**Exchangeable thermoblock for microplates and deepwell plates**

**Who and why**
- Laboratories heat, cool and shake samples on our benchtop mixer (3 mm orbit). They need a block that carries one plate, conducts heat into it and is quickly exchanged.
- 3,000 a year. A premium laboratory product: durability comes before the lowest cost.

**Plates and use**
- ANSI/SLAS footprint 127.76 x 85.48 mm, ±0.25 mm at corners, ±0.5 mm along sides; skirt opening at least 111 x 75 mm; well undersides 2 to 3.5 mm above the skirt's edge.
- No shifting with a 100 g microplate at 3,000 rpm or a 300 g deepwell plate at 2,000 rpm.
- Plate in or out by hand: 30 N at most.
- 15 °C below ambient to 100 °C; safe to grip after a hot run.
- Report block type and temperature; tell 14.35 mm plates from 27 mm ones.
- Keep a 10 ml spill off platform and electronics. Wiped with soap or 70% ethanol.

**Changing the block**
- No tools. Mounting 60 N at most; release by one thumb, 40 N at most, surviving 100 N.

**Limits**
- 165 x 135 mm, 50 mm high, 400 g, without plate.

**Fixed interfaces** (from plate centre and platform top)
- Platform fits a 109 mm gap; our contact face flat within 0.05 mm.
- Rear edge 40.7 mm back, undercut at 60° to the horizontal, 3 mm deep.
- Two fixed front forks at ±36 mm, 48 mm forward: 3 mm radius throats open forward, lower edges 9.6 mm down.
- Fixed rest between them, 18 mm wide, 7.2 mm down.
- Seven sprung contacts, 67.5 mm right, 3.3 V.
- Our loose lid locates on two points 139 mm apart.

**Making**
- We machine, work sheet metal and assemble. Regular suppliers cover moulding, casting, printing, springs, rubber, electronics and finishing.

# The design

**What the orbit and the heat ask**

The orbit's radius is 1.5 mm. At 3,000 rpm the acceleration is 0.0015 x 314² = 148 m/s²; at 2,000 rpm it is 66 m/s². The microplate therefore pulls 15 N and the deepwell plate 20 N. With a block of about 345 g, the mount sees (0.345 + 0.1) x 148 = 66 N. The thermal joint must stay closed under that load, while the outside stays fit to grip.

**Design decisions**

1. **Separate the hot piece from the handled one.** A one-piece aluminium nest is stiff and simple. But a floor of 134 x 92 x 10 mm already weighs 330 g of the 400 g allowed, and its rim runs at block temperature. I use an aluminium core for the heat path and the mount, inside a hollow plastic shell. Air between the walls insulates the grip.

2. **Bring the core up inside the plate's skirt.** Its top is 108 x 72 mm, leaving 1.5 mm a side in the smallest skirt. It stands 4 mm above the shell's floor, so wells recessed by 3.5 mm still rest on metal. The core is 10 mm thick from platform to wells. In 6061 aluminium, 100 W crosses it with 100 x 0.01 / (167 x 0.0078) = 0.8 K of drop.

3. **Push the plate against pads.** A fixed nest that admits the longest plate, 128.26 mm, gives the shortest 1 mm of play, a third of the orbit. A clamping frame removes it, but adds a hand movement and covers the samples. Three spring clips push the plate instead: two from the front, one from the left, against pads at the rear and right. The nest is 128.4 x 86.2 mm between pads and safety ribs. The footprint leaves at least 18 mm a side for spring, insulation and grip, so the clips stand upright in the rim.

4. **Set the clips at about 12 N each.** With friction of 0.2, they hold 12 + 0.2 x 48 = 22 N along the plate and 24 + 0.2 x 24 = 29 N across it. They are 0.4 mm spring strip, 11 mm wide. Moulded fingers would relax at 100 °C. Each clip's nose catches over a 6.1 mm flange; its tail presses on lower ones.

5. **Latch with side-thrust pins.** Moulded hooks on the shell would carry the clamping force through warm plastic. Rigid metal hooks would leave play. Two bought pins with 75 N springs sit in the core's front lugs. Their heads tilt past the forks and snap back. Seated, each pin's spring is compressed 0.34 mm at 262 N/mm, giving 89 N on a 4 mm arm. Together the pins push the block forward with about 94 N, against 66 N of shaking. Wedge feet at the rear enter the undercut, where the 60° incline turns this into 94 / tan 60° = 54 N downward, before friction. Four guides, 109 mm apart, take the side load.

6. **Prise the block off with a lever.** Pulling by hand means about 43 N at the front, then a sudden release under open wells. A lever that draws both pins back needs a linkage. Here two arms turn on a 3 mm axle, and their heels press on the mixer's rest. The heels work at 6 mm including friction, the thumb at 22.2 mm if it follows the paddle's arc: 43 x 6 / 22.2 + 1.1 N of return spring = 13 N. The paddle moves down 13 mm in 40°, and the heels lift the front by nearly 3 mm. Toes then stop on shelves in the shell.

7. **Keep liquid above the floor.** The floor has one opening, round the core, closed by a silicone gasket. Clips stand in blind wells behind dams 7.6 mm high. The rear notch's sill is 3.5 mm above the floor, 0.5 mm below the core's top and 1 mm below the front notch. With a plate in place about 12 ml stays in; more runs off outside at the rear.

8. **Look sideways for a tall plate.** A post at the right end carries an infrared emitter and detector, 6.6 mm apart, with a rib between them. They sit 42.2 mm above the shell's lower edge. A microplate ends at 37.4 mm or lower; a deepwell plate reaches 50 mm. The post stops at 45 mm, inside the height limit. The same board carries the type memory and contacts, and stands 10 mm from the core's flange and over 4 mm from its guides, so it doesn't touch cold metal. A thermistor in the core reports temperature.

**How each family is made at 3,000 a year**

- **Shell:** injection-moulded PBT-GF30. It needs even walls (2 mm skirt, 1.5 mm rim), draft, cored bosses and one slide for the lever's slots. Printing avoids a tool but leaves a rough surface to wipe.
- **Core:** milled 6061-T6 from 20 mm bar, anodised. Casting would still need both thermal faces milled. Inside corners are rounded; one sensor bore is drilled from the end.
- **Lever arms:** blanked from 2 mm half-hard stainless 301, with eye and pin hole drilled for fit.
- **Clips:** blanked and formed in stainless 301, with inside radii of at least four thicknesses.
- **Return spring:** coiled from 0.8 mm stainless 301 wire.
- **Paddle and window:** injection-moulded, in PA6-GF30 and infrared-clear black PC.
- **Gasket:** die-cut from 2 mm silicone sheet.
- **Board:** 0.8 mm FR4, varnished except at its contacts.
- **Bought:** thrust pins with 75 N springs, thermistor, 3 x 24 mm hardened axle, 3 x 14 mm cross pin, four M3 inserts, six M3 x 8 screws with locking patch, two large washers.

**Order of assembly**

1. Set the inserts, press the clips into the shell and glue in the window.
2. Press the thrust pins into the core from above, bond the thermistor and lay the gasket round the top.
3. Raise the core into the shell and fit four screws from below. The narrowing opening squeezes the gasket.
4. Slide the board up into the post, glue it and solder the thermistor's leads, leaving a drip loop.
5. Join the arms with the cross pin; add return spring and axle.
6. Pass the arms out through the slots and seat the axle in its groove. Two screws stop its ends and their washers hold it up.
7. Press the paddle on, calibrate, and test on a mixer.

**Check against the brief**

- **Plate sizes and skirt:** met at room temperature, at nominal nest size. The largest plate has 0.14 mm to spare in length and 0.22 mm in width. Moulding tolerance can use that up. Missed when hot: up to 100 °C a polypropylene plate grows by about 128 x 0.0001 x 80 = 1 mm. The nest must grow toward the left and front. Its left ribs stand only 0.5 mm proud, so the wall behind them must move too; how far is to be worked out with the shell's own growth, and the fit tested up to 100 °C.
- **Microplate at 3,000 rpm:** 15 N against 22 N nominally, and about 16 N for a plate 0.5 mm small. To be tested, as the margin is thin.
- **Deepwell plate at 2,000 rpm:** 20 N against 22 N nominally; to be tested. Missed for a plate 0.5 mm small, where the clips drop to about 9 N and hold 16 N. It can shift to the ribs. Stiffer clips would make loading harder, so a second one must be added on the left: at 8 N each on this plate, the four hold 16 + 0.2 x 32 = 22 N, to be tested. Four of the present strip would take 24 x 4 / 3 = 32 N to load, so theirs must be softer, to keep the largest plate within 30 N. Its thickness and pre-bend are to be worked out with the larger nest, as a hot plate drives the clips up to 1 mm further.
- **Plate in and out:** estimated at 24 N and 22 N with three clips and a nominal plate. The largest presses each clip to about 15 N and takes 24 x 15 / 12 = 30 N, with nothing to spare, and more when hot: missed. The softer clips must bring this down; to be tested with four, and with the largest plate, also hot.
- **Temperature range:** materials suit it, as the PC window keeps its shape to about 125 °C and the glass-filled plastics to more; glued joints, and the clips' press fit in the warm shell, to be tested.
- **Safe grip after a hot run:** to be tested.
- **Type and temperature:** provided by memory and thermistor; calibration to be tested.
- **Plate height:** to be tested. A tall lid on a microplate may read as a deepwell plate, which only lowers the speed.
- **10 ml spill:** capacity met at about 12 ml with the mixer at rest; splashing while it shakes and the gasket's tightness are to be tested.
- **Soap and ethanol:** the other materials suit them, but ethanol can craze PC under stress; window and glue to be tested.
- **No tools:** met.
- **Mounting, 60 N:** estimated at 43 N with friction of 0.2, and 56 N at 0.3. Pins of 100 N would take 58 N and 75 N. The weaker ones leave 94 N against 66 N of shaking, but press the thermal joint together with a quarter less force. To be tested on a mixer.
- **Release, 40 N:** estimated at 13 N; to be tested.
- **100 N overload:** pressed in the middle, each arm sees 50 x 6.5 / 3.0 = about 110 MPa at its neck, below 304's yield. Pressed at the paddle's end, one arm carries 100 x 22.8 / 12.6 = 181 N and sees about 390 MPa, which would bend 304. The arms are therefore half-hard 301, which yields near 760 MPa; to be tested. The same push pulls the paddle up off the other arm with 181 - 100 = 81 N, against a press fit alone. At full travel it loads one of the shell's shelves with up to 181 x 22.2 / 9.5 = about 420 N. Neither is shown to hold; both must be worked out before release.
- **Size:** met, 149 x 120 x 45 mm, or 124 mm deep as the lever swings, within 165 x 135 x 50 mm.
- **Mass:** met, 345 g of 400 g.
- **Mount, contacts and lid:** positions follow the given interfaces; fit to be tested.
- **Contact face, 0.05 mm:** to be measured after anodising.
- **Durability:** not shown. How often plates and blocks are changed is to be asked of you; the life of clips, springs and latch is then to be worked out and tested.
- **Cost:** not costed.

Two compromises remain. Plates with low flanges are held down only by friction; whether they stay down at full speed is to be tested with the new clips. The arms' heels are unhardened, and in 304 would work close to first yield at the rest. Half-hard 301 yields at 760 / 215 = 3.5 times the stress, but the heels still need a wear test.

The model that follows still lacks the larger nest and the added and softer clips. Both hold up its release, because without them the block misses your brief.

design.py (build123d, millimetres) builds the pieces and their assembly, and ends with product, the parts list, where each made piece names the folder of its shop programs.

FILE: design.py
"""Exchangeable thermoblock for microplates and deepwell plates."""

from math import asin, atan2, cos, degrees, hypot, radians, sin, sqrt, tan

from build123d import *


# Deepwell plate: SBS plate, wells 96
PLATE_X, PLATE_Y, PLATE_H = 127.76 / 2, 85.48 / 2, 27.1
PLATE_FLANGE, PLATE_STEP, PLATE_WALL, PLATE_KEY = 6.1, 2, 1.5, 5.5
WELL_PITCH, WELL_D, WELL_CONE = 9, 8.2, 4
WELL_LIFT = 2

# Shell
SHELL_X, SHELL_FRONT, SHELL_REAR, SHELL_R, BOW_R = 74.5, -60.5, 55, 12, 450
SLOPE, DRAFT, POCKET_DRAFT = 4, 0.5, 1
LEDGE_Z, LEDGE_W, RIM_Z, ARCH_H = 29, 2.5, 36, 2.3
WALL, RIM_WALL = 2, 1.5
POCKET_X, POCKET_Y, POCKET_R = 65, 44.5, 2
FLOOR_Z = 21
UNDER_Z = FLOOR_Z - WALL
RIM_EDGE, LEDGE_EDGE, ROOT_R = 1, 1.3, 0.8
NOTCH_X, NOTCH_Z, NOTCH_LEAN, NOTCH_RADII = 14.5, 25.5, 10, (3.5, 5)
RECESS_X, RECESS_Z, RECESS_RADII = 18, 5.5, (4.5, 7)
REAR_NOTCH_Z, REAR_RECESS_Z, REAR_RECESS_RADII = 24.5, 21, (3, 4)  # the lowest sill, where spills run off
SLOT_X, SLOT_W, SLOT_Z, SLOT_TOP = 6.3, 3.8, 6.5, NOTCH_Z - RIM_WALL
SHELF_Y, SHELF_W, SHELF_T = -53.9, 3.5, 3.5
NEST_L, NEST_W, PAD_TOP = 128.4, 86.2, 31  # SBS nest, between the pads
REAR_PAD_X, REAR_PAD_W, END_PAD_Y, END_PAD_W = 42, 26, 30, 8
FRONT_RIB_X, LEFT_RIB_YS, RIB_W = 38, (-END_PAD_Y, 15), 3
PIP_Y, PIP_H, PIP_R = -21.5, 4, 1.5
SIGN_X, SIGN_Y, SIGN_R, SIGN_H, SIGN_LINE = 26, -51, 5, 0.3, 0.8
POST_X, POST_T, POST_Y, POST_Z, POST_LEAD = 64.8, 4.9, 10, 45, 1
WINDOW_Y, WINDOW_FRONT, WINDOW_BACK = 8, POST_X + 0.2, 68.3
WINDOW_WALL, GLUE, BAFFLE_Y, BACKING_Y, BACKING_Z = 1, 0.05, 1.2, 8.8, 9
BOSS_X, BOSS_Y, BOSS_D, INSERT_D, INSERT_L = 61.5, 19, 8, 4, 4

# Core
LUG_Z, SEAT_Z, CORE_Z, FLANGE_Z, TOP_Z = 11, 14.5, 15, UNDER_Z - 0.3, 25
TOP_X, TOP_Y, TOP_R, TOP_EDGE = 54, 36, 6, 0.5
GASKET_W, GASKET_T, GASKET_GAP, GASKET_TAPER = 3, 2, 3.2, 25
FLANGE_X, FLANGE_Y, FLANGE_R = TOP_X + GASKET_W, TOP_Y + GASKET_W, TOP_R + GASKET_W
INSIDE_R, OUTSIDE_R = 3.2, 1.5
GUIDE_X, LUG_X, LUG_W, LUG_LEAD = 54.5, 66, 9, 1
FOOT_X, FOOT_W, FOOT_REAR, FOOT_LAND, FOOT_ANGLE = 35, 14, 46, 1, 60
FOOT_UNDERCUT = (CORE_Z - LUG_Z - FOOT_LAND) / tan(radians(FOOT_ANGLE))
BAY_X, CHEEK_X, CHEEK_Y, GROOVE = 7.5, 17.5, -50, 3.1
PIN_X, PIN_Y, PIN_BORE, PIN_CLEAR, PIN_LUG_W, PIN_LUG_R, PIN_LUG_Z = 36, -47, 10, 8, 15, 7, 6.7
M3, TAP_DRILL, CLEAR_D = 3, 2.5, 3.4
PROBE_D, PROBE_L, PROBE_BORE, PROBE_DEPTH, PROBE_Z = 2, 10, 2.1, 18, (CORE_Z + FLANGE_Z) / 2

# Side-thrust pin 10 x 5
SLEEVE_D, SLEEVE_L = PIN_BORE + 0.05, 11  # over the knurl
SLEEVE_Z = FLANGE_Z - SLEEVE_L
HEAD_D, HEAD_L, PIN_PIVOT, PIN_TILT = 5, 6.3, 4.5, 5.5
PIN_SEATED, PIN_CREST = 1.3, 3  # its tilt in the fork, and as its head passes
COLLAR_R, COLLAR_T, COLLAR_Z = 4, 1, 7.2
STACK_BORE, STACK_FREE, STACK_ROOM, STACK_RATE = 4.2, 2.4, 2.15, 262  # its spring, preloaded between collar and sleeve; rate in N/mm
STACK_Z, STACK_TOP = COLLAR_Z + COLLAR_R * sin(radians(PIN_SEATED)), COLLAR_Z + STACK_ROOM

# Lever
PADDLE_X, PADDLE_Y, PADDLE_Z, PADDLE_D, PADDLE_H = 16.5, -61, 25, 8, 6
PADDLE_END_D, PADDLE_END_H, PADDLE_EDGE = 7.6, 4.2, 1.6
AXLE_Y, AXLE_Z, AXLE_D, AXLE_L = -45, LUG_Z + GROOVE / 2, 3, 24
ARM_T, HUB_R, EYE_D, SWING = 2, 4, 3.1, 40
HEEL_Y, HEEL_Z, HEEL_R = -7.8, -4.55, 5  # from the axle
TANG_W, TANG_TOP, TANG_FIT = 4, 1.3, 0.08
CROSS_Y, CROSS_Z, CROSS_D, CROSS_L, CROSS_BORE = -6.3, 3, 3, 14, 2.98  # from the axle
KEEPER_X, WASHER_T, SCREW_L = (AXLE_L + M3) / 2 + 0.2, 0.8, 8

FORK_Y, FORK_Z, FORK_T, FORK_W, FORK_R, FORK_LEAD = PIN_Y - 1, 5.4, 1.1, 12, 3, 7
CATCH_Y, CATCH_Z, CATCH_T, CATCH_SLANT = -42, 3.5, 4, 6
REST_X, REST_Y, REST_Z = 9, -51, AXLE_Z + HEEL_Z - 0.2

# Return spring
WIRE, COIL_R, COIL_PITCH, COILS, REAR_LEG, FRONT_LEG, PRELOAD = 0.8, 2.5, 0.9, 8, 10, 7.5, 40
SPRING_X, SPRING_SEAT_W, SPRING_SEAT_DEPTH, SPRING_SEAT_Y = -COILS * COIL_PITCH / 2, 3, 1.2, AXLE_Y + REAR_LEG - 0.2

# Clips, from the plate's edge
CLIP_W, CLIP_T = 11, 0.4
CLIP_R = 4 * CLIP_T
CLIP_X, CLIP_Y, CLIP_BAY, CLIP_BAY_Y, CLIP_BAY_R = 53.8, 33.5, 7.5, -7.1, 1.2
CLIP_FOOT, CLIP_COCK, BARB, BARB_L = 4.5, 10, 0.3, 2.5
# After the foot: (bend, inner radius, how much further it is bent when free, next run) for kink, roll, ramp, nose and catch
CLIP_BENDS = [(CLIP_COCK, CLIP_R, 6.5, 21.6), (147, CLIP_R, -4, 0.5), (26, 11, 0, 0.5), (25, CLIP_R, 0, 1), (-20, CLIP_R, 0, 5.4)]
DAM_Y, DAM_Z, WELL_Z, WELL_BACK, SOCKET_Z = -4.3, 28.6, 8.4, -6.6, 13
CLIP_TIP = (DAM_Y - CLIP_T / 2, WELL_Z)
CLIP_PLACES = [Location((x, -PLATE_Y, 0)) for x in (-CLIP_X, CLIP_X)] + [Location((-PLATE_X, CLIP_Y, 0), (0, 0, -90))]

# Board
BOARD_T, BOARD_Y, BOARD_Z, STEM_Y, STEM_Z = 0.8, 10.5, 3, 6, 43.5
BOARD_X = WINDOW_BACK - GLUE - BOARD_T
LEAD_Y, LEAD_Z, LEAD_PITCH, SENSOR_Y, SENSOR_Z = -3.8, 15.5, 3.6, 3.3, 42.2

ON_Z = (Align.CENTER, Align.CENTER, Align.MIN)
PLATE_Z = TOP_Z - WELL_LIFT
BOSSES = [(sx * BOSS_X, sy * BOSS_Y) for sx in (-1, 1) for sy in (-1, 1)]
PINS = [(x, PIN_Y) for x in (-PIN_X, PIN_X)]
KEEPERS = [(x, AXLE_Y) for x in (-KEEPER_X, KEEPER_X)]


def level(z):
    return Plane.XY.offset(z)


def rounded(corners):
    """A face through corners (x, y) or (x, y, radius)."""
    with BuildSketch(mode=Mode.PRIVATE) as sketch:
        with BuildLine():
            Polyline([c[:2] for c in corners], close=True)
        make_face()
        for x, y, *radius in corners:
            if radius:
                fillet(sketch.vertices().sort_by_distance((x, y, 0))[0], radius[0])
    return sketch.sketch


def both_sides(corners):
    """The right half of an outline, and its mirror image."""
    return corners + [(-x, *rest) for x, *rest in reversed(corners)]


def crest(part, z):
    """The upper edges of the walls that stand on height z."""
    walls = [f for f in part.faces() if abs(f.bounding_box().min.Z - z) < 0.01 and f.bounding_box().size.Z > 1]
    return [e for f in walls for e in f.edges() if e.bounding_box().min.Z > z + 1]


def skirt(inset, height):
    """The shell's sloping body with its bowed front, inset from the outside."""
    x, rear, r = SHELL_X - inset, SHELL_REAR - inset, BOW_R - inset
    corner = SHELL_FRONT + BOW_R - sqrt(r * r - x * x)
    with BuildPart(mode=Mode.PRIVATE) as body:
        with BuildSketch() as plan:
            with BuildLine():
                Polyline((x, corner), (x, rear), (-x, rear), (-x, corner))
                ThreePointArc((-x, corner), (0, SHELL_FRONT + inset), (x, corner))
            make_face()
            fillet(plan.vertices(), SHELL_R - inset)
        extrude(amount=height, taper=SLOPE)
    return body.part


def scoop(way, x, z, top, lean, root_r, lip_r, wall=0):
    """A U-shaped cut with rounded lips, through the shell's front (way 1) or rear (-1); wall moves it into the material."""
    x, z, top = x + wall, z - wall, top - wall
    lip = x + (top - z) * tan(radians(lean))
    with BuildPart(mode=Mode.PRIVATE) as cut:
        with BuildSketch(Plane.XZ.offset(way)):
            add(rounded(both_sides([(x, z, root_r + wall), (lip, top, lip_r - wall), (lip + 12, top), (lip + 12, POST_Z)])))
        extrude(amount=70 * way)
    return cut.part


def notches(wall=0):
    return [scoop(way, NOTCH_X, z, RIM_Z, NOTCH_LEAN, *NOTCH_RADII, wall) for way, z in ((1, NOTCH_Z), (-1, REAR_NOTCH_Z))]


def recesses(wall=0):
    """The ledge dips round the lever in front, and round the notch at the rear."""
    return [scoop(1, RECESS_X, RECESS_Z, LEDGE_Z, POCKET_DRAFT, *RECESS_RADII, wall), scoop(-1, RECESS_X, REAR_RECESS_Z, LEDGE_Z, NOTCH_LEAN, *REAR_RECESS_RADII, wall)]


def pocket(wall=0, floor=FLOOR_Z):
    with BuildPart(mode=Mode.PRIVATE) as room:
        with BuildSketch(level(floor)):
            RectangleRounded(2 * (POCKET_X + wall), 2 * (POCKET_Y + wall), POCKET_R + wall)
        extrude(amount=POST_Z - floor, taper=-POCKET_DRAFT)
    return room.part


def block(x0, x1, y0, y1, z, height, taper=DRAFT):
    """A drafted block that stands on z, or hangs from it."""
    with BuildPart(mode=Mode.PRIVATE) as body:
        with BuildSketch(level(z)), Locations(((x0 + x1) / 2, (y0 + y1) / 2)):
            Rectangle(x1 - x0, y1 - y0)
        extrude(amount=abs(height), dir=(0, 0, height), taper=taper)
    return body.part


def pad(width, proud):
    """A pad of the nest with its lead-in: its face is at y = 0, the wall at y = -proud."""
    lean = (PAD_TOP - FLOOR_Z) * tan(radians(DRAFT))
    with BuildPart(mode=Mode.PRIVATE) as body:
        with BuildSketch(Plane.YZ):
            add(rounded([(0, FLOOR_Z), (-lean, PAD_TOP), (-proud - 0.5, RIM_Z - 1.5), (-proud - 0.5, FLOOR_Z)]))
        extrude(amount=width, both=True)
        add(block(-width / 2, width / 2, -5, 5, FLOOR_Z, RIM_Z), mode=Mode.INTERSECT)
    return body.part


def clip_well():
    """A clip's bay in the rim, and under it a blind well behind a dam, which ends in a wedge-shaped socket for the foot."""
    lean = (DAM_Z - WELL_Z) * tan(radians(DRAFT))
    socket = [(DAM_Y - CLIP_T - (z - WELL_Z) * tan(radians(CLIP_COCK)), z) for z in (SOCKET_Z, WELL_Z)]
    with BuildPart(mode=Mode.PRIVATE) as well:
        with BuildSketch(Plane.YZ):
            add(rounded([(DAM_Y, WELL_Z), (DAM_Y + lean, DAM_Z), (WELL_BACK - lean, DAM_Z), (WELL_BACK, SOCKET_Z + 1), *socket]))
        extrude(amount=CLIP_BAY, both=True)
        add(block(-CLIP_W / 2, CLIP_W / 2, -10, 0, WELL_Z, RIM_Z, -3 * DRAFT), mode=Mode.INTERSECT)
        with BuildSketch(level(DAM_Z)):
            RectangleRounded(2 * CLIP_BAY, -2 * CLIP_BAY_Y, CLIP_BAY_R)
        extrude(amount=RIM_Z - DAM_Z, taper=-DRAFT)
    return well.part


def shell_outside():
    """The shell's outer form, before it is hollowed."""
    with BuildPart() as rim:
        add(skirt(LEDGE_W, RIM_Z))
        add([pocket(), *notches()], mode=Mode.SUBTRACT)
        fillet(crest(rim.part, 0) + crest(rim.part, FLOOR_Z), RIM_EDGE)
        fillet(rim.edges().filter_by_position(Axis.Z, FLOOR_Z - 0.01, FLOOR_Z + 0.01), ROOT_R)
    with BuildPart() as shell:
        add(skirt(0, LEDGE_Z))
        add(recesses(), mode=Mode.SUBTRACT)
        fillet(crest(shell.part, 0), LEDGE_EDGE)
        add(pocket(1, FLOOR_Z - 1), mode=Mode.SUBTRACT)
        add(rim.part)
        fillet([e for e in shell.edges(Select.NEW) if e.center().Z > 1 and max(abs(e.center().X) - POCKET_X, abs(e.center().Y) - POCKET_Y) > 2], ROOT_R)

        # SBS nest: the clips push the plate against the rear and right pads
        front, left = NEST_W - PLATE_Y, NEST_L - PLATE_X
        with Locations([Location((x, PLATE_Y), 180) for x in (-REAR_PAD_X, REAR_PAD_X)]):
            add(pad(REAR_PAD_W, POCKET_Y - PLATE_Y))
        with Locations([Location((PLATE_X, y), 90) for y in (-END_PAD_Y, END_PAD_Y)]):
            add(pad(END_PAD_W, POCKET_X - PLATE_X))
        with Locations([(x, -front) for x in (-FRONT_RIB_X, FRONT_RIB_X)]):
            add(pad(RIB_W, POCKET_Y - front))
        with Locations([Location((-left, y), -90) for y in LEFT_RIB_YS]):
            add(pad(RIB_W, POCKET_X - left))

        # Post of the height sensor with a lead-in for the plate, and the seat of its window
        add(block(POST_X, POST_X + POST_T, -POST_Y, POST_Y, FLOOR_Z, POST_Z - FLOOR_Z))
        chamfer(shell.faces().sort_by(Axis.Z)[-1].edges().sort_by(Axis.X)[0], POST_LEAD)
        fillet(shell.faces().sort_by(Axis.Z)[-1].edges().filter_by(Axis.X), 1.2)
        add(block(POST_X - 1, WINDOW_BACK, -WINDOW_Y - GLUE, WINDOW_Y + GLUE, RIM_Z, POST_Z, -DRAFT), mode=Mode.SUBTRACT)
        # A baffle between emitter and detector keeps the window's own reflection out
        add(block(WINDOW_FRONT + WINDOW_WALL + GLUE, BOARD_X - 0.1, -BAFFLE_Y, BAFFLE_Y, RIM_Z, STEM_Z - RIM_Z))

        # Pips for the lid; they run down to the ledge
        pip_x = SHELL_X - LEDGE_W - RIM_Z * tan(radians(SLOPE))
        with Locations([(x, PIP_Y, LEDGE_Z) for x in (-pip_x, pip_x)]):
            add(turned([(0, -0.5), (PIP_R + 0.1, -0.5), (PIP_R, PIP_H, PIP_R - 0.2), (0, PIP_H)]))

        # Raised warning triangles
        with BuildSketch(level(RIM_Z)):
            with Locations([(x, SIGN_Y) for x in (-SIGN_X, SIGN_X)]):
                RegularPolygon(SIGN_R, 3, rotation=90)
                RegularPolygon(SIGN_R - 2 * SIGN_LINE, 3, rotation=90, mode=Mode.SUBTRACT)
            with Locations((SIGN_X, SIGN_Y + 0.3)):
                Rectangle(SIGN_LINE, 3 * SIGN_LINE)
            with Locations((-SIGN_X, SIGN_Y - 0.4)):
                Rectangle(3 * SIGN_LINE, SIGN_LINE)
        extrude(amount=SIGN_H)

        with Locations(CLIP_PLACES):
            add(clip_well(), mode=Mode.SUBTRACT)
    return shell.part


def shell_hollow():
    """The room under the shell, between its walls, ribs and bosses."""
    with BuildPart() as rim:
        add(skirt(LEDGE_W + RIM_WALL, RIM_Z - RIM_WALL))
        fillet(crest(rim.part, 0), 0.5)
        add(notches(RIM_WALL), mode=Mode.SUBTRACT)
    with BuildPart() as room:
        add(skirt(WALL, LEDGE_Z - WALL))
        fillet(crest(room.part, 0), 0.6)
        add(recesses(RIM_WALL), mode=Mode.SUBTRACT)
        add(rim.part)
        add(pocket(RIM_WALL, UNDER_Z), mode=Mode.SUBTRACT)
        # The floor's only opening takes the gasket in, narrows upward, and squeezes it against the core
        with BuildSketch(level(UNDER_Z)):
            RectangleRounded(2 * (TOP_X + GASKET_GAP), 2 * (TOP_Y + GASKET_GAP), TOP_R + GASKET_GAP)
        extrude(amount=WALL + 1, taper=GASKET_TAPER)
        # Walls round the clips' bays, wells and sockets
        half, under = CLIP_W / 2 + WALL - 0.2, LEDGE_Z - WALL
        with Locations(CLIP_PLACES):
            add(block(-CLIP_BAY - RIM_WALL, CLIP_BAY + RIM_WALL, -20, 0, under, RIM_Z, -DRAFT), mode=Mode.SUBTRACT)
            add(block(-half, half, WELL_BACK - RIM_WALL, DAM_Y + WALL, under, SOCKET_Z - 0.2 - under), mode=Mode.SUBTRACT)
            add(block(-half + 0.2, half - 0.2, WELL_BACK, DAM_Y + WALL - 0.2, SOCKET_Z, WELL_Z - RIM_WALL - SOCKET_Z), mode=Mode.SUBTRACT)
        # Chute of the board, the baffle's root, and two ribs that stop and back the board
        add(block(WINDOW_FRONT + WINDOW_WALL, WINDOW_BACK, -STEM_Y - 0.2, STEM_Y + 0.2, RIM_Z, UNDER_Z - RIM_Z, -DRAFT))
        add(block(WINDOW_FRONT, BOARD_X - 0.1, -BAFFLE_Y, BAFFLE_Y, RIM_Z, UNDER_Z - RIM_Z), mode=Mode.SUBTRACT)
        with Locations([(0, y) for y in (-BACKING_Y, BACKING_Y)]):
            add(block(POCKET_X, SHELL_X, -RIM_WALL / 2, RIM_WALL / 2, UNDER_Z, RIM_Z, -DRAFT), mode=Mode.SUBTRACT)
            add(block(WINDOW_BACK, SHELL_X, -RIM_WALL / 2, RIM_WALL / 2, UNDER_Z, BACKING_Z - UNDER_Z), mode=Mode.SUBTRACT)
        # Shelves behind the slots stop the lever
        with Locations([(x, 0) for x in (-SLOT_X, SLOT_X)]):
            add(block(-SHELF_W / 2, SHELF_W / 2, SHELL_FRONT, SHELF_Y, SLOT_Z, -SHELF_T), mode=Mode.SUBTRACT)
        # Bosses for the inserts
        with Locations([(x, y, SEAT_Z) for x, y in BOSSES]):
            Cone(BOSS_D / 2, BOSS_D / 2 + 0.1, UNDER_Z - SEAT_Z, align=ON_Z, mode=Mode.SUBTRACT)
            Cylinder(INSERT_D / 2, INSERT_L + 1.2, align=ON_Z)
    return room.part


def lever_slots(reach):
    """The two slots for the lever's arms, from behind the shelves outward."""
    with BuildPart(mode=Mode.PRIVATE) as slots:
        with BuildSketch(Plane.XZ.offset(-SHELF_Y - 1)), Locations([(x, (SLOT_Z + SLOT_TOP) / 2) for x in (-SLOT_X, SLOT_X)]):
            Rectangle(SLOT_W, SLOT_TOP - SLOT_Z)
        extrude(amount=reach)
    return slots.part


def front_arch(reach):
    """The front's lower edge is arched."""
    span = SHELL_X - SHELL_R
    with BuildPart(mode=Mode.PRIVATE) as arch:
        with BuildSketch(Plane.XZ.offset(POCKET_Y)):
            with BuildLine():
                ThreePointArc((-span, 0), (0, ARCH_H), (span, 0))
                Line((span, 0), (-span, 0))
            make_face()
        extrude(amount=reach)
    return arch.part


def make_shell():
    with BuildPart() as shell:
        add(shell_outside())
        for cut in (shell_hollow(), lever_slots(10), front_arch(20)):
            add(cut, mode=Mode.SUBTRACT)
    return shell.part


def core_plan():
    """The outline of the core's flange, with the axle's cheeks, the pins' lugs and the feet, as corners (x, y, radius)."""
    def lug(x0, x1, root, tip, r):
        return [(x0, root, INSIDE_R), (x0, tip, r), (x1, tip, r), (x1, root, INSIDE_R)]

    cheek = lug(BAY_X, CHEEK_X, -FLANGE_Y, CHEEK_Y, OUTSIDE_R)
    pin = lug(PIN_X - PIN_LUG_W / 2, PIN_X + PIN_LUG_W / 2, -FLANGE_Y, PIN_Y - PIN_LUG_W / 2, PIN_LUG_R)
    foot = lug(FOOT_X + FOOT_W / 2, FOOT_X - FOOT_W / 2, FLANGE_Y, FOOT_REAR, OUTSIDE_R)
    return both_sides(cheek + pin + [(FLANGE_X, -FLANGE_Y, FLANGE_R), (FLANGE_X, FLANGE_Y, FLANGE_R)] + foot)


def core_lugs():
    """What hangs below the contact face, in plan: the axle's cheeks and the feet, the guides, and the pins' lugs."""
    def pair(x0, x1, y0, y1, r=OUTSIDE_R):
        return [rounded([(s * x0, y0, r), (s * x1, y0, r), (s * x1, y1, r), (s * x0, y1, r)][::s]) for s in (-1, 1)]

    cheeks = pair(BAY_X, CHEEK_X, CHEEK_Y, -FLANGE_Y)
    feet = pair(FOOT_X - FOOT_W / 2, FOOT_X + FOOT_W / 2, FLANGE_Y, FOOT_REAR)
    guides = [lug for y in (-BOSS_Y, BOSS_Y) for lug in pair(GUIDE_X, LUG_X, y - LUG_W / 2, y + LUG_W / 2)]
    pins = pair(PIN_X - PIN_LUG_W / 2, PIN_X + PIN_LUG_W / 2, PIN_Y - PIN_LUG_W / 2, PIN_Y + PIN_LUG_W / 2, PIN_LUG_R)
    return cheeks + feet, guides, pins


def make_core():
    lugs, guides, pins = core_lugs()
    with BuildPart() as core:
        # Four guides straddle the mixer's platform and take the shaking load sideways; the shell's bosses sit on them
        with BuildSketch(level(LUG_Z)):
            add(guides)
        extrude(amount=CORE_Z - LUG_Z)
        chamfer(core.edges().group_by(Axis.Z)[0], LUG_LEAD)
        with BuildSketch(level(SEAT_Z)), Locations((-2 * FLANGE_X, 0), (2 * FLANGE_X, 0)):
            Rectangle(2 * FLANGE_X, 2 * FLANGE_Y)
        extrude(amount=CORE_Z - SEAT_Z, mode=Mode.SUBTRACT)
        for plan, z0, z1 in ((rounded(core_plan()), CORE_Z, FLANGE_Z), (lugs, LUG_Z, CORE_Z), (pins, PIN_LUG_Z, CORE_Z)):
            with BuildSketch(level(z0)):
                add(plan)
            extrude(amount=z1 - z0)
        # The top stands inside the SBS plate's skirt, under the wells
        with BuildSketch(level(FLANGE_Z)):
            RectangleRounded(2 * TOP_X, 2 * TOP_Y, TOP_R)
        extrude(amount=TOP_Z - FLANGE_Z)
        chamfer(core.edges().group_by(Axis.Z)[-1], TOP_EDGE)
        # The feet are wedges for the mixer's undercut
        with BuildSketch(Plane.YZ):
            add(rounded([(FLANGE_Y, LUG_Z + FOOT_LAND), (FLANGE_Y + FOOT_UNDERCUT, CORE_Z), (FLANGE_Y, CORE_Z)]))
        extrude(amount=FLANGE_X, both=True, mode=Mode.SUBTRACT)
        # The axle's groove, and the seat of the spring's leg
        with BuildSketch(level(LUG_Z)), Locations((0, AXLE_Y)):
            Rectangle(2 * CHEEK_X, GROOVE)
        extrude(amount=GROOVE, mode=Mode.SUBTRACT)
        with BuildSketch(level(CORE_Z)), Locations((SPRING_X, -FLANGE_Y)):
            SlotCenterToCenter(2 * (FLANGE_Y + SPRING_SEAT_Y), SPRING_SEAT_W, rotation=90)
        extrude(amount=SPRING_SEAT_DEPTH, mode=Mode.SUBTRACT)
        # The latch pulls each sleeve down onto a shoulder; the shell's floor lies over it
        with Locations([(x, y, FLANGE_Z) for x, y in PINS]):
            CounterBoreHole(PIN_CLEAR / 2, PIN_BORE / 2, SLEEVE_L)
        for places, d in ((BOSSES, CLEAR_D), (KEEPERS, M3)):
            with Locations([(x, y, FLANGE_Z) for x, y in places]):
                Hole(d / 2)
        with Locations(Plane.YZ.offset(FLANGE_X)), Locations((0, PROBE_Z)):
            add(turned([(0, 0), (PROBE_BORE / 2, 0), (PROBE_BORE / 2, -PROBE_DEPTH), (0, -PROBE_DEPTH - 0.3 * PROBE_BORE)]), mode=Mode.SUBTRACT)
    return core.part


def make_gasket():
    """Drawn free. The shell's floor squeezes it by a fifth against the core, and it closes the gap level with the floor."""
    with BuildPart() as gasket:
        with BuildSketch():
            RectangleRounded(2 * FLANGE_X, 2 * FLANGE_Y, FLANGE_R)
            RectangleRounded(2 * TOP_X, 2 * TOP_Y, TOP_R, mode=Mode.SUBTRACT)
        extrude(amount=GASKET_T)
    return gasket.part


def arm_plan():
    """An arm of the lever (y, z from the axle): hub, shoulder under the slot's top, tang for the paddle, toe and heel."""
    shoulder, y, z = SLOT_TOP - AXLE_Z, PADDLE_Y - AXLE_Y, PADDLE_Z - AXLE_Z
    rear, front, neck = y + TANG_W / 2, y - TANG_W / 2, z - PADDLE_H / 2 - 0.5
    hub = [(HUB_R, HEEL_Z, HUB_R - 0.1), (HUB_R, HUB_R, HUB_R - 0.1), (-1, HUB_R, 3)]
    stop = [(-7.6, 8, 1.5), (-7.6, shoulder, 1), (-11, shoulder, 1), (-11, neck, 1)]
    tang = [(rear, neck, 1), (rear, z + TANG_TOP, 0.5), (front, z + TANG_TOP, 0.5), (front, 7.6, 2.5), (-11.8, 5, 1)]
    toe = [(*tuple(Vector(y, SLOT_Z - AXLE_Z).rotate(Axis.Z, -SWING))[:2], 0.8) for y in (-10.6, -8.3)]
    return hub + stop + tang + toe + [(HEEL_Y, HEEL_Z, HEEL_R)]


def make_lever_arm():
    """Flat, about its axle. The heel, its lowest point, bears on a rest of the mixer and lifts the block's front 3 mm."""
    with BuildPart() as arm:
        with BuildSketch():
            add(rounded(arm_plan()))
            Circle(EYE_D / 2, mode=Mode.SUBTRACT)
            with Locations((CROSS_Y, CROSS_Z)):
                Circle(CROSS_BORE / 2, mode=Mode.SUBTRACT)
        extrude(amount=ARM_T)
    return arm.part


def paddle_outside():
    """The paddle swells toward its middle."""
    with BuildPart(mode=Mode.PRIVATE) as paddle:
        for x in (-PADDLE_X, 0, PADDLE_X):
            with BuildSketch(Plane.YZ.offset(x)):
                SlotOverall(*((PADDLE_END_D, PADDLE_END_H) if x else (PADDLE_D, PADDLE_H)))
        loft()
        fillet(paddle.faces().filter_by(Plane.YZ).edges(), PADDLE_EDGE)
    return paddle.part


def make_paddle():
    with BuildPart() as paddle:
        add(paddle_outside())
        # Sockets for the arms' tangs, and coring between them
        with BuildSketch(level(TANG_TOP)), Locations([(x, 0) for x in (-SLOT_X, SLOT_X)]):
            Rectangle(ARM_T, TANG_W - TANG_FIT)
        extrude(amount=-PADDLE_H, mode=Mode.SUBTRACT)
        with BuildSketch(level(0.5)):
            for x, length in ((0, 7), (-11.8, 5), (11.8, 5)):
                with Locations((x, 0)):
                    SlotOverall(length, 3)
        extrude(amount=-PADDLE_H, taper=-2, mode=Mode.SUBTRACT)
    return paddle.part


def spring_droops():
    """Each leg's droop from level: the rear one presses up into its seat in the core, the front one under the cross pin."""
    seat_y, seat_z = SPRING_SEAT_Y - AXLE_Y, CORE_Z + SPRING_SEAT_DEPTH - WIRE / 2 - AXLE_Z
    touches = [(seat_y, seat_z, COIL_R), (-CROSS_Y, CROSS_Z, COIL_R + (WIRE + CROSS_D) / 2)]
    return [degrees(atan2(-z, y) + asin(r / hypot(y, z))) for y, z, r in touches]


def spring_path():
    """The wire's centre line about the axle, from the rear leg's tip to the front one's."""
    rear_droop, front_droop = spring_droops()
    turns = COILS + (rear_droop + front_droop) / 360
    plane = Plane((SPRING_X, 0, 0), x_dir=(0, sin(radians(rear_droop)), cos(radians(rear_droop))), z_dir=(1, 0, 0))
    coil = plane * Helix(COIL_PITCH, turns * COIL_PITCH, COIL_R).edge()
    back = Vector(0, cos(radians(rear_droop)), -sin(radians(rear_droop)))
    ahead = Vector(0, -cos(radians(front_droop)), -sin(radians(front_droop)))
    return [Line(coil @ 0 + back * REAR_LEG, coil @ 0).edge(), coil, Line(coil @ 1, coil @ 1 + ahead * FRONT_LEG).edge()]


def make_spring():
    rear, coil, front = spring_path()
    # The wire eases from the coil's pitch into the legs
    rear_leg = Spline(rear @ 0, coil @ 0, tangents=(rear % 0, coil % 0))
    front_leg = Spline(coil @ 1, front @ 1, tangents=(coil % 1, front % 1))
    path = Wire([rear_leg.edge(), coil, front_leg.edge()])
    with BuildPart() as spring:
        with BuildSketch(Plane(path @ 0, z_dir=path % 0)):
            Circle(WIRE / 2)
        sweep(path=path)
    return spring.part


def clip_foot():
    """The plane of the foot's back, with x up the foot from its tip."""
    along = Vector(0, 0, 1).rotate(Axis.X, CLIP_COCK)
    return Plane((0, *CLIP_TIP), x_dir=along, z_dir=along.rotate(Axis.X, -90)).offset(-CLIP_T / 2)


def clip_barb(side):
    """A barb on one edge of the foot, in the foot's plane."""
    return [(x, side * (CLIP_W / 2 + proud)) for x, proud in ((0.5, 0), (BARB_L, BARB), (BARB_L + 0.2, 0))]


def make_clip():
    """Drawn pressed by the plate, whose edge is at y = 0; the catch hooks over its flange. Without a plate the leg leans on the dam."""
    with BuildPart() as clip:
        with BuildSketch(Plane.YZ):
            with BuildLine():
                run = PolarLine(CLIP_TIP, CLIP_FOOT, 90 + CLIP_COCK)
                for angle, radius, _, length in CLIP_BENDS:
                    bend = JernArc(run @ 1, run % 1, radius + CLIP_T / 2, -angle)
                    run = Line(bend @ 1, bend @ 1 + (bend % 1) * length)
            trace(line_width=CLIP_T)
        extrude(amount=CLIP_W / 2, both=True)
        with BuildSketch(clip_foot()):
            add([rounded(clip_barb(side)[::-side]) for side in (-1, 1)])
        extrude(amount=CLIP_T)
    return clip.part


def window_outside():
    """Built from its front face, at the rim's height; the post's lead-in runs on across it."""
    depth = WINDOW_BACK - GLUE - WINDOW_FRONT
    with BuildPart(mode=Mode.PRIVATE) as cap:
        with BuildSketch(Plane.YZ.offset(depth)):
            Rectangle(2 * WINDOW_Y, POST_Z - RIM_Z, align=(Align.CENTER, Align.MIN))
        extrude(amount=-depth, taper=DRAFT)
        chamfer(cap.faces().sort_by(Axis.X)[0].edges().sort_by(Axis.Z)[-1], POST_LEAD)
    return cap.part


def make_window():
    with BuildPart() as window:
        add(window_outside())
        # The room for emitter, baffle and detector
        with BuildSketch(Plane.YZ.offset(WINDOW_WALL)), Locations((0, POST_Z - RIM_Z - WINDOW_WALL - 0.1)):
            Rectangle(2 * (WINDOW_Y - WINDOW_WALL - 0.1), POST_Z, align=(Align.CENTER, Align.MAX))
        extrude(amount=POST_T, taper=-DRAFT, mode=Mode.SUBTRACT)
    return window.part


def board_plan():
    """The board's outline: the body with the contacts, whose shoulders meet the shell's ribs, and the stem in the post."""
    return both_sides([(BOARD_Y, BOARD_Z, 1), (BOARD_Y, UNDER_Z, 0.5), (STEM_Y, UNDER_Z, 1), (STEM_Y, STEM_Z, 1)])


def make_board():
    with BuildPart() as board:
        with BuildSketch():
            add(rounded(board_plan()))
        extrude(amount=BOARD_T)
    return board.part


def make_plate():
    """Deepwell plate, 96 x 0.5 ml, keyed at its front right corner."""
    x, y, r = PLATE_X - PLATE_STEP, PLATE_Y - PLATE_STEP, WELL_D / 2
    body = rounded([(-x, -y, 1.5), (x - PLATE_KEY, -y), (x, PLATE_KEY - y), (x, y, 1.5), (-x, y, 1.5)])
    with BuildPart() as well:
        with BuildSketch(Plane.XZ):
            add(rounded([(0, WELL_LIFT), (1, WELL_LIFT), (r, WELL_LIFT + WELL_CONE, 3), (r, PLATE_H), (r - 0.6, PLATE_H), (r - 0.6, WELL_LIFT + WELL_CONE + 0.3), (0, WELL_LIFT + 0.7)]))
        revolve(axis=Axis.Z)
    with BuildPart() as plate:
        with BuildSketch():
            RectangleRounded(2 * PLATE_X, 2 * PLATE_Y, 3.2)
        extrude(amount=PLATE_FLANGE)
        extrude(body, amount=PLATE_H, dir=(0, 0, 1))
        with BuildSketch():
            RectangleRounded(2 * (PLATE_X - PLATE_WALL), 2 * (PLATE_Y - PLATE_WALL), 2.2)
        extrude(amount=PLATE_FLANGE - PLATE_WALL, mode=Mode.SUBTRACT)
        with BuildSketch():
            add(body)
            offset(amount=-PLATE_WALL)
        extrude(amount=PLATE_H - PLATE_WALL, mode=Mode.SUBTRACT)
        # The long sides are open between corner posts and ribs
        with BuildSketch(Plane.XZ):
            for middle, width in ((0, 25), (-36, 41), (35, 39)):
                with Locations((middle, PLATE_FLANGE)):
                    Rectangle(width, PLATE_H - PLATE_FLANGE - 2, align=(Align.CENTER, Align.MIN))
        extrude(amount=PLATE_Y, both=True, mode=Mode.SUBTRACT)
        with BuildSketch(level(PLATE_H)), GridLocations(WELL_PITCH, WELL_PITCH, 12, 8):
            Circle(r - 0.6)
        extrude(amount=-PLATE_WALL, mode=Mode.SUBTRACT)
        with GridLocations(WELL_PITCH, WELL_PITCH, 12, 8):
            add(well.part)
    return plate.part


def make_catch():
    """The mixer's side of the latch: a bar with a fork for each thrust pin, and between them a rest for the lever's heels."""
    with BuildPart() as catch:
        add(block(-PIN_X - FORK_W / 2, PIN_X + FORK_W / 2, CATCH_Y, CATCH_Y + CATCH_T, CATCH_Z, FORK_Z + FORK_T - CATCH_Z, 0))
        add(block(-REST_X, REST_X, REST_Y, CATCH_Y, CATCH_Z, REST_Z - CATCH_Z, 0))
        with Locations([(x, 0) for x, _ in PINS]):
            add(block(-FORK_W / 2, FORK_W / 2, FORK_Y, CATCH_Y, FORK_Z, FORK_T, 0))
        # Each throat widens upward as a lead-in; its lower edge catches over the pin's head
        with BuildSketch(level(FORK_Z)), Locations([(x, FORK_Y) for x, _ in PINS]):
            Circle(FORK_R)
        extrude(amount=FORK_T, taper=-FORK_LEAD, mode=Mode.SUBTRACT)
    return catch.part


def turned(profile):
    """A standard part, from its half section (r, z)."""
    with BuildPart() as part:
        with BuildSketch(Plane.XZ):
            add(rounded(profile))
        revolve(axis=Axis.Z)
    return part.part


def make_button_screw():
    with BuildPart() as screw:
        add(turned([(0, -SCREW_L), (M3 / 2, -SCREW_L), (M3 / 2, 0), (2.85, 0), (2.85, 0.4), (1.7, 1.65, 1), (0, 1.65)]))
        with BuildSketch(level(1.65)):
            RegularPolygon(1, 6, major_radius=False)
        extrude(amount=-1.1, mode=Mode.SUBTRACT)
    return screw.part


def make_insert():
    return turned([(M3 / 2, 0), (M3 / 2, -INSERT_L), (INSERT_D / 2, -INSERT_L), (INSERT_D / 2, 0)])


def make_washer():
    return turned([(1.6, 0), (4.5, 0), (4.5, WASHER_T), (1.6, WASHER_T)])


def make_dowel(d, length):
    return turned([(0, 0), (d / 2, 0, 0.3), (d / 2, length, 0.3), (0, length)])


def make_probe():
    return turned([(0, 0), (PROBE_D / 2, 0, 0.5), (PROBE_D / 2, PROBE_L), (0, PROBE_L)])


def make_sleeve():
    """The thrust pin's sleeve: a seat for the pin's ball, and above it the room for its collar and spring."""
    r = COLLAR_R + 0.3
    with BuildPart() as sleeve:
        add(turned([(2.2, 0), (SLEEVE_D / 2, 0), (SLEEVE_D / 2, SLEEVE_L, 0.5), (0, SLEEVE_L), (0, STACK_TOP), (r, STACK_TOP), (r, PIN_PIVOT), (1.5, PIN_PIVOT)]))
        with Locations((0, 0, PIN_PIVOT)):
            Sphere(HEAD_D / 2 + 0.01, mode=Mode.SUBTRACT)
    return sleeve.part


def make_thrust_spring():
    """The tilting collar's edge lifts it."""
    return turned([(STACK_BORE / 2, STACK_Z), (COLLAR_R, STACK_Z), (COLLAR_R, STACK_TOP), (STACK_BORE / 2, STACK_TOP)])


def make_thrust_pin():
    with BuildPart() as pin:
        add(turned([(0, -HEAD_L), (1.2, -HEAD_L), (HEAD_D / 2 + 0.3, -HEAD_L + 2.3, 2), (1.5, -0.5), (1.5, PIN_PIVOT), (0, PIN_PIVOT)]))
        with Locations((0, 0, PIN_PIVOT)):
            Sphere(HEAD_D / 2)
        with Locations((0, 0, COLLAR_Z - COLLAR_T)):
            Cylinder(COLLAR_R, COLLAR_T, align=ON_Z)
    return pin.part

if __name__ == "__main__":
    arm, clip, screw, insert, washer = make_lever_arm(), make_clip(), make_button_screw(), make_insert(), make_washer()
    sleeve, pin, stack = make_sleeve(), make_thrust_pin(), make_thrust_spring()
    in_fork = Pos(0, 0, PIN_PIVOT) * Rot(-PIN_SEATED, 0, 0) * Pos(0, 0, -PIN_PIVOT)
    on_axle, from_below, from_right = Pos(0, AXLE_Y, AXLE_Z), Rot(180, 0, 0), Rot(0, 90, 0)
    assembly = Compound(children=[
        Location() * make_shell(),  # Shell-1
        Location() * make_core(),  # Core-1
        Pos(0, 0, FLANGE_Z) * make_gasket(),  # Gasket-1
        *[on_axle * Plane.YZ.offset(x - ARM_T / 2).location * arm for x in (-SLOT_X, SLOT_X)],  # Lever arm
        on_axle * Pos(-CROSS_L / 2, CROSS_Y, CROSS_Z) * from_right * make_dowel(CROSS_D, CROSS_L),  # Cross pin-1
        Pos(0, PADDLE_Y, PADDLE_Z) * make_paddle(),  # Paddle-1
        on_axle * make_spring(),  # Return spring-1
        on_axle * Pos(-AXLE_L / 2, 0, 0) * from_right * make_dowel(AXLE_D, AXLE_L),  # Axle-1
        *[place * clip for place in CLIP_PLACES],  # Clip
        Pos(WINDOW_FRONT, 0, RIM_Z) * make_window(),  # Sensor window-1
        Plane((BOARD_X + BOARD_T, 0, 0), x_dir=(0, -1, 0), z_dir=(-1, 0, 0)).location * make_board(),  # Board-1
        Pos(FLANGE_X - PROBE_DEPTH, 0, PROBE_Z) * from_right * make_probe(),  # Thermistor-1
        *[Pos(x, y, SLEEVE_Z) * sleeve for x, y in PINS],  # Thrust sleeve
        *[Pos(x, y, SLEEVE_Z) * in_fork * pin for x, y in PINS],  # Thrust pin
        *[Pos(x, y, SLEEVE_Z) * stack for x, y in PINS],  # Thrust spring
        *[Pos(x, y, SEAT_Z) * from_below * insert for x, y in BOSSES],  # Insert
        *[Pos(x, y, LUG_Z - WASHER_T) * washer for x, y in KEEPERS],  # Washer
        *[Pos(x, y, LUG_Z - WASHER_T) * from_below * screw for x, y in KEEPERS],  # Screw
        *[Pos(x, y, LUG_Z) * from_below * screw for x, y in BOSSES],  # Screw
        Pos(0, 0, PLATE_Z) * make_plate(),  # Deepwell plate-1
        Location() * make_catch(),  # Mixer catch-1
    ])

    def copies(name, first, last):
        return [f"{name}-{n}" for n in range(first, last + 1)]

    up, down, right, left = [0, 0, 1], [0, 0, -1], [1, 0, 0], [-1, 0, 0]
    wire = Wire(spring_path())
    spring_tips = [list(on_axle.position + wire @ end) for end in (0, 1)]
    thrust_pin = f"side-thrust pin 10 x 5, 75 N, knurled sleeve, spring {STACK_RATE} N/mm, free length {STACK_FREE}"
    plate_rubs = [[name, "Deepwell plate-1"] for name in copies("Clip", 1, 3)]
    fork_rubs, heel_rubs = ([[name, "Mixer catch-1"] for name in copies(piece, 1, 2)] for piece in ("Thrust pin", "Lever arm"))
    thrust_springs = copies("Thrust spring", 1, 2)
    off_catch = list(Vector(down).rotate(Axis.X, CATCH_SLANT))
    plate_top = PLATE_Z + PLATE_H
    latches = list(zip((1, 2), ("left", "right"), PINS))
    product = {
        "name": "Thermoblock for microplates and deepwell plates",
        "yearly": 3000,
        "part_of": "thermomixer",
        "pieces": {
            "Shell": {"folder": "shell", "material": "PBT-GF30", "finish": "#e4e5e8 plastic"},
            "Core": {"folder": "core", "material": "aluminium 6061-T6", "finish": "grey anodised aluminium"},
            "Gasket": {"folder": "gasket", "material": "silicone", "finish": "grey rubber"},
            "Lever arm": {"folder": "lever_arm", "material": "stainless spring steel 301", "finish": "stainless steel"},
            "Paddle": {"folder": "paddle", "material": "PA6-GF30", "finish": "#0a50a5 plastic"},
            "Return spring": {"folder": "return_spring", "material": "stainless spring steel 301", "finish": "stainless steel", "flexible": True},
            "Clip": {"folder": "clip", "material": "stainless spring steel 301", "finish": "stainless steel", "flexible": True},
            "Sensor window": {"folder": "sensor_window", "material": "PC", "finish": "black plastic"},
            "Board": {"folder": "board", "material": "FR4", "finish": "green"},
            "Thermistor": {"bought": "NTC thermistor probe 10k, 2 x 10, 150 C, two PTFE leads", "material": "stainless steel 304", "grams": 0.3},
            "Thrust sleeve": {"bought": thrust_pin, "material": "aluminium 6061-T6", "grams": 1.5},
            "Thrust pin": {"bought": thrust_pin, "finish": "zinc steel", "grams": 1.5},
            "Thrust spring": {"bought": thrust_pin, "material": "spring steel", "grams": 0.5},
            "Axle": {"bought": "hardened dowel pin ISO 8734 3 x 24", "material": "stainless steel 420", "finish": "stainless steel"},
            "Cross pin": {"bought": "ISO2338 3x14", "finish": "stainless steel"},
            "Insert": {"bought": "INSERT M3x4", "finish": "brass"},
            "Washer": {"bought": "large washer ISO 7093 3.2 x 9 x 0.8", "material": "stainless steel 304", "finish": "stainless steel"},
            "Screw": {"bought": "ISO7380 M3x8 with locking patch", "finish": "stainless steel"},
            "Deepwell plate": {"bought": "deepwell plate 96 x 0.5 ml, SBS", "material": "PP medical", "finish": "#eef3f6 plastic", "grams": 55, "prop": True},
            "Mixer catch": {"bought": "front catch of the thermomixer", "material": "stainless steel 420", "finish": "stainless steel", "prop": True},
        },
        "bodies": {"block": ["Core-1"], "lever": ["Paddle-1", "Cross pin-1", *copies("Lever arm", 1, 2)], "plate": ["Deepwell plate-1"], "left pin": ["Thrust pin-1"], "right pin": ["Thrust pin-2"], "mixer": ["Mixer catch-1"]},
        "joins": [
            *[[name, "Core-1", "press"] for name in copies("Thrust sleeve", 1, 2)],
            *[[name, "Shell-1", "press"] for name in copies("Clip", 1, 3) + copies("Insert", 1, 4)],
            *[[name, other, "press"] for name in copies("Lever arm", 1, 2) for other in ("Cross pin-1", "Paddle-1")],
            ["Thermistor-1", "Core-1", "glue"], ["Sensor window-1", "Shell-1", "glue"], ["Board-1", "Shell-1", "glue"],
        ],
        "joints": [
            {"name": "release", "type": "hinge", "on": "block", "moves": "lever", "at": [0, AXLE_Y, AXLE_Z], "axis": right, "range": [0, SWING]},
            {"name": "plate", "type": "slide", "on": "block", "moves": "plate", "at": [0, 0, PLATE_Z], "axis": up, "range": [0, 30], "loose": True},
            {"name": "mount", "type": "slide", "on": "block", "moves": "mixer", "at": [0, FORK_Y, FORK_Z], "axis": off_catch, "range": [0, 10], "loose": True, "holds_by": fork_rubs[0]},
            *[{"name": f"{side} latch", "type": "hinge", "on": "block", "moves": f"{side} pin", "at": [x, y, SLEEVE_Z + PIN_PIVOT], "axis": right, "range": [PIN_SEATED - PIN_TILT, PIN_SEATED + PIN_TILT], "holds_by": [f"Thrust sleeve-{n}", f"Thrust pin-{n}"]}
              for n, side, (x, y) in latches],
        ],
        "stops": [*[{"joint": "release", "at": at, "between": ["Lever arm-1", "Shell-1"]} for at in (0, SWING)], {"joint": "plate", "at": 0, "between": ["Deepwell plate-1", "Core-1"]}],
        "followers": [{"joint": "mount", "between": ["Mixer catch-1", "Lever arm-1"], "toward": -1},
                      *[{"joint": f"{side} latch", "between": fork_rubs[n - 1], "toward": 1} for n, side, _ in latches]],
        "springs": [{"copy": "Return spring-1", "from": ["block", spring_tips[0]], "to": ["lever", spring_tips[1]]},
                    *[{"copy": f"Thrust spring-{n}", "from": ["block", [x, y - COLLAR_R, SLEEVE_Z + STACK_TOP]], "to": [f"{side} pin", [x, y - COLLAR_R, SLEEVE_Z + STACK_Z]]} for n, side, (x, y) in latches]],
        "bends": plate_rubs,
        # The thermistor's leads hang in a loop, so that condensate drips off before the board
        "cables": [{"d": 0.6, "finish": "white plastic", "through": [
            ["block", [FLANGE_X - PROBE_DEPTH + PROBE_L, s * 0.4, PROBE_Z], right], ["block", [FLANGE_X + 0.5, s * 0.4, PROBE_Z], right],
            ["block", [BOSS_X, LEAD_Y / 2 + s, LUG_Z], right], ["block", [BOARD_X, LEAD_Y + s * LEAD_PITCH / 2, LEAD_Z], right]]} for s in (-1, 1)],
        "order": [
            {"put": ["Shell-1"]},
            {"put": copies("Insert", 1, 4), "from": down, "travel": 20},
            {"put": copies("Clip", 1, 3), "from": up, "travel": 30},
            {"put": ["Sensor window-1"], "from": up, "travel": 12},
            {"group": "core", "steps": [
                {"put": ["Core-1"]},
                *[{"put": [f"Thrust sleeve-{n}", f"Thrust pin-{n}", f"Thrust spring-{n}"], "from": up, "travel": 20} for n in (1, 2)],
                {"put": ["Thermistor-1"], "from": right, "travel": 30},  # potted in heat-conducting epoxy, which also grips its leads
                {"put": ["Gasket-1"], "from": up, "travel": 10}]},
            {"put": ["@core"], "from": down, "travel": 30},
            {"put": copies("Screw", 3, 6), "from": down, "travel": 20},
            {"put": ["Board-1"], "from": down, "travel": 45},
            {"group": "lever", "steps": [
                {"put": ["Lever arm-1"]},
                {"put": ["Cross pin-1"], "from": right, "travel": 5},
                {"put": ["Lever arm-2"], "from": right, "travel": 5},
                {"put": ["Return spring-1"], "from": down, "travel": 15},
                {"put": ["Axle-1"], "from": left, "travel": 25}]},
            # The tangs go out through the slots; as the axle enters its groove, the core winds the spring up
            {"put": ["@lever"], "path": [[0, 0, -GROOVE - 0.2], [0, 9.5, -4], [0, 0, -25]]},
            {"put": copies("Washer", 1, 2), "from": down, "travel": 15},
            {"put": copies("Screw", 1, 2), "from": down, "travel": 20},
            {"put": ["Paddle-1"], "from": up, "travel": 15},
            {"put": ["Mixer catch-1"], "from": off_catch, "travel": 10, "aside": {name: [0, -0.3, 0] for name in copies("Thrust pin", 1, 2)}},
            {"put": ["Deepwell plate-1"], "from": up, "travel": 30},
        ],
        "show": [{"move": {"plate": 30}, "seconds": 1.5}, {"move": {"plate": 0}, "seconds": 1.5}, {"move": {"release": SWING}, "seconds": 1.5}, {"move": {"release": 0}, "seconds": 1.5}],
        "spec": {
            "size": [2 * SHELL_X, None, POST_Z], "grams": 345, "volts": 3.3, "rpm": 3000, "range_c": [-10, 100],
            "mates": [["Shell-1", "SBS nest"], ["Deepwell plate-1", "SBS plate"], ["Deepwell plate-1", "wells 96"]],
            "wetted": ["Deepwell plate-1"], "meets": ["water", "ethanol"],
            "hot": {"Core-1": 100},
            "loads": [{"joint": "release", "newtons": 100}, {"on": "Shell-1", "newtons": 60, "way": down, "at": [0, SIGN_Y, NOTCH_Z]}],
            "acts": [
                {"act": "latch the block on", "joint": "mount", "from": 10, "to": 0, "grip": "Shell-1", "at": [0, SIGN_Y, NOTCH_Z], "hold": "Mixer catch-1", "by": [*thrust_springs, *fork_rubs],
                 "curve": [[10, -2], [3.2, -2], [3.1, 41], [2.8, 31], [1.7, 43], [0.8, -1], [0, -4]], "source": "worked"},
                *[{"act": f"the {side} thrust pin passes its fork", "joint": f"{side} latch", "from": PIN_SEATED, "to": PIN_SEATED - PIN_CREST, "grip": f"Thrust pin-{n}", "at": [x, y + 2, SLEEVE_Z - 5], "hold": "Shell-1",
                   "by": [f"Thrust spring-{n}"], "curve": [[PIN_SEATED, 0], [PIN_SEATED - 0.3, 29], [PIN_SEATED - PIN_CREST, 47]], "source": "worked"} for n, side, (x, y) in latches],
                {"act": "plate in nest", "joint": "plate", "from": 30, "to": 0, "grip": "Deepwell plate-1", "at": [0, 0, plate_top], "hold": "Shell-1", "by": plate_rubs,
                 "curve": [[30, -0.5], [12, -0.5], [11.5, 17], [9, 24], [7.5, 22], [6.5, 15], [1, 15], [0, 5]], "source": "worked"},
                {"act": "plate out of nest", "joint": "plate", "from": 0, "to": 30, "grip": "Deepwell plate-1", "at": [0, PLATE_STEP - PLATE_Y, plate_top - 1], "hold": "Shell-1", "by": plate_rubs,
                 "curve": [[0, 22], [0.5, 22], [1, 14], [7, 14], [7.5, 7], [10, 0.5], [30, 0.5]], "source": "worked"},
                {"act": "press the release lever", "joint": "release", "from": 0, "to": SWING, "grip": "Paddle-1", "at": [0, PADDLE_Y, PADDLE_Z + PADDLE_H / 2], "hold": "Shell-1",
                 "by": ["Return spring-1", *thrust_springs, *heel_rubs, *fork_rubs], "curve": [[0, 1.3], [2.5, 1.4], [3, 12], [13, 13], [24, 2], [SWING, 2.5]], "source": "worked"},
                {"act": "lift", "mate": "thermomixer", "grip": "Shell-1", "at": [SHELL_X - 1.4, -25, 20], "hold": "bench", "by": ["its weight"], "curve": [[0, 3.4], [30, 3.4]], "source": "worked"},
            ],
        },
    }
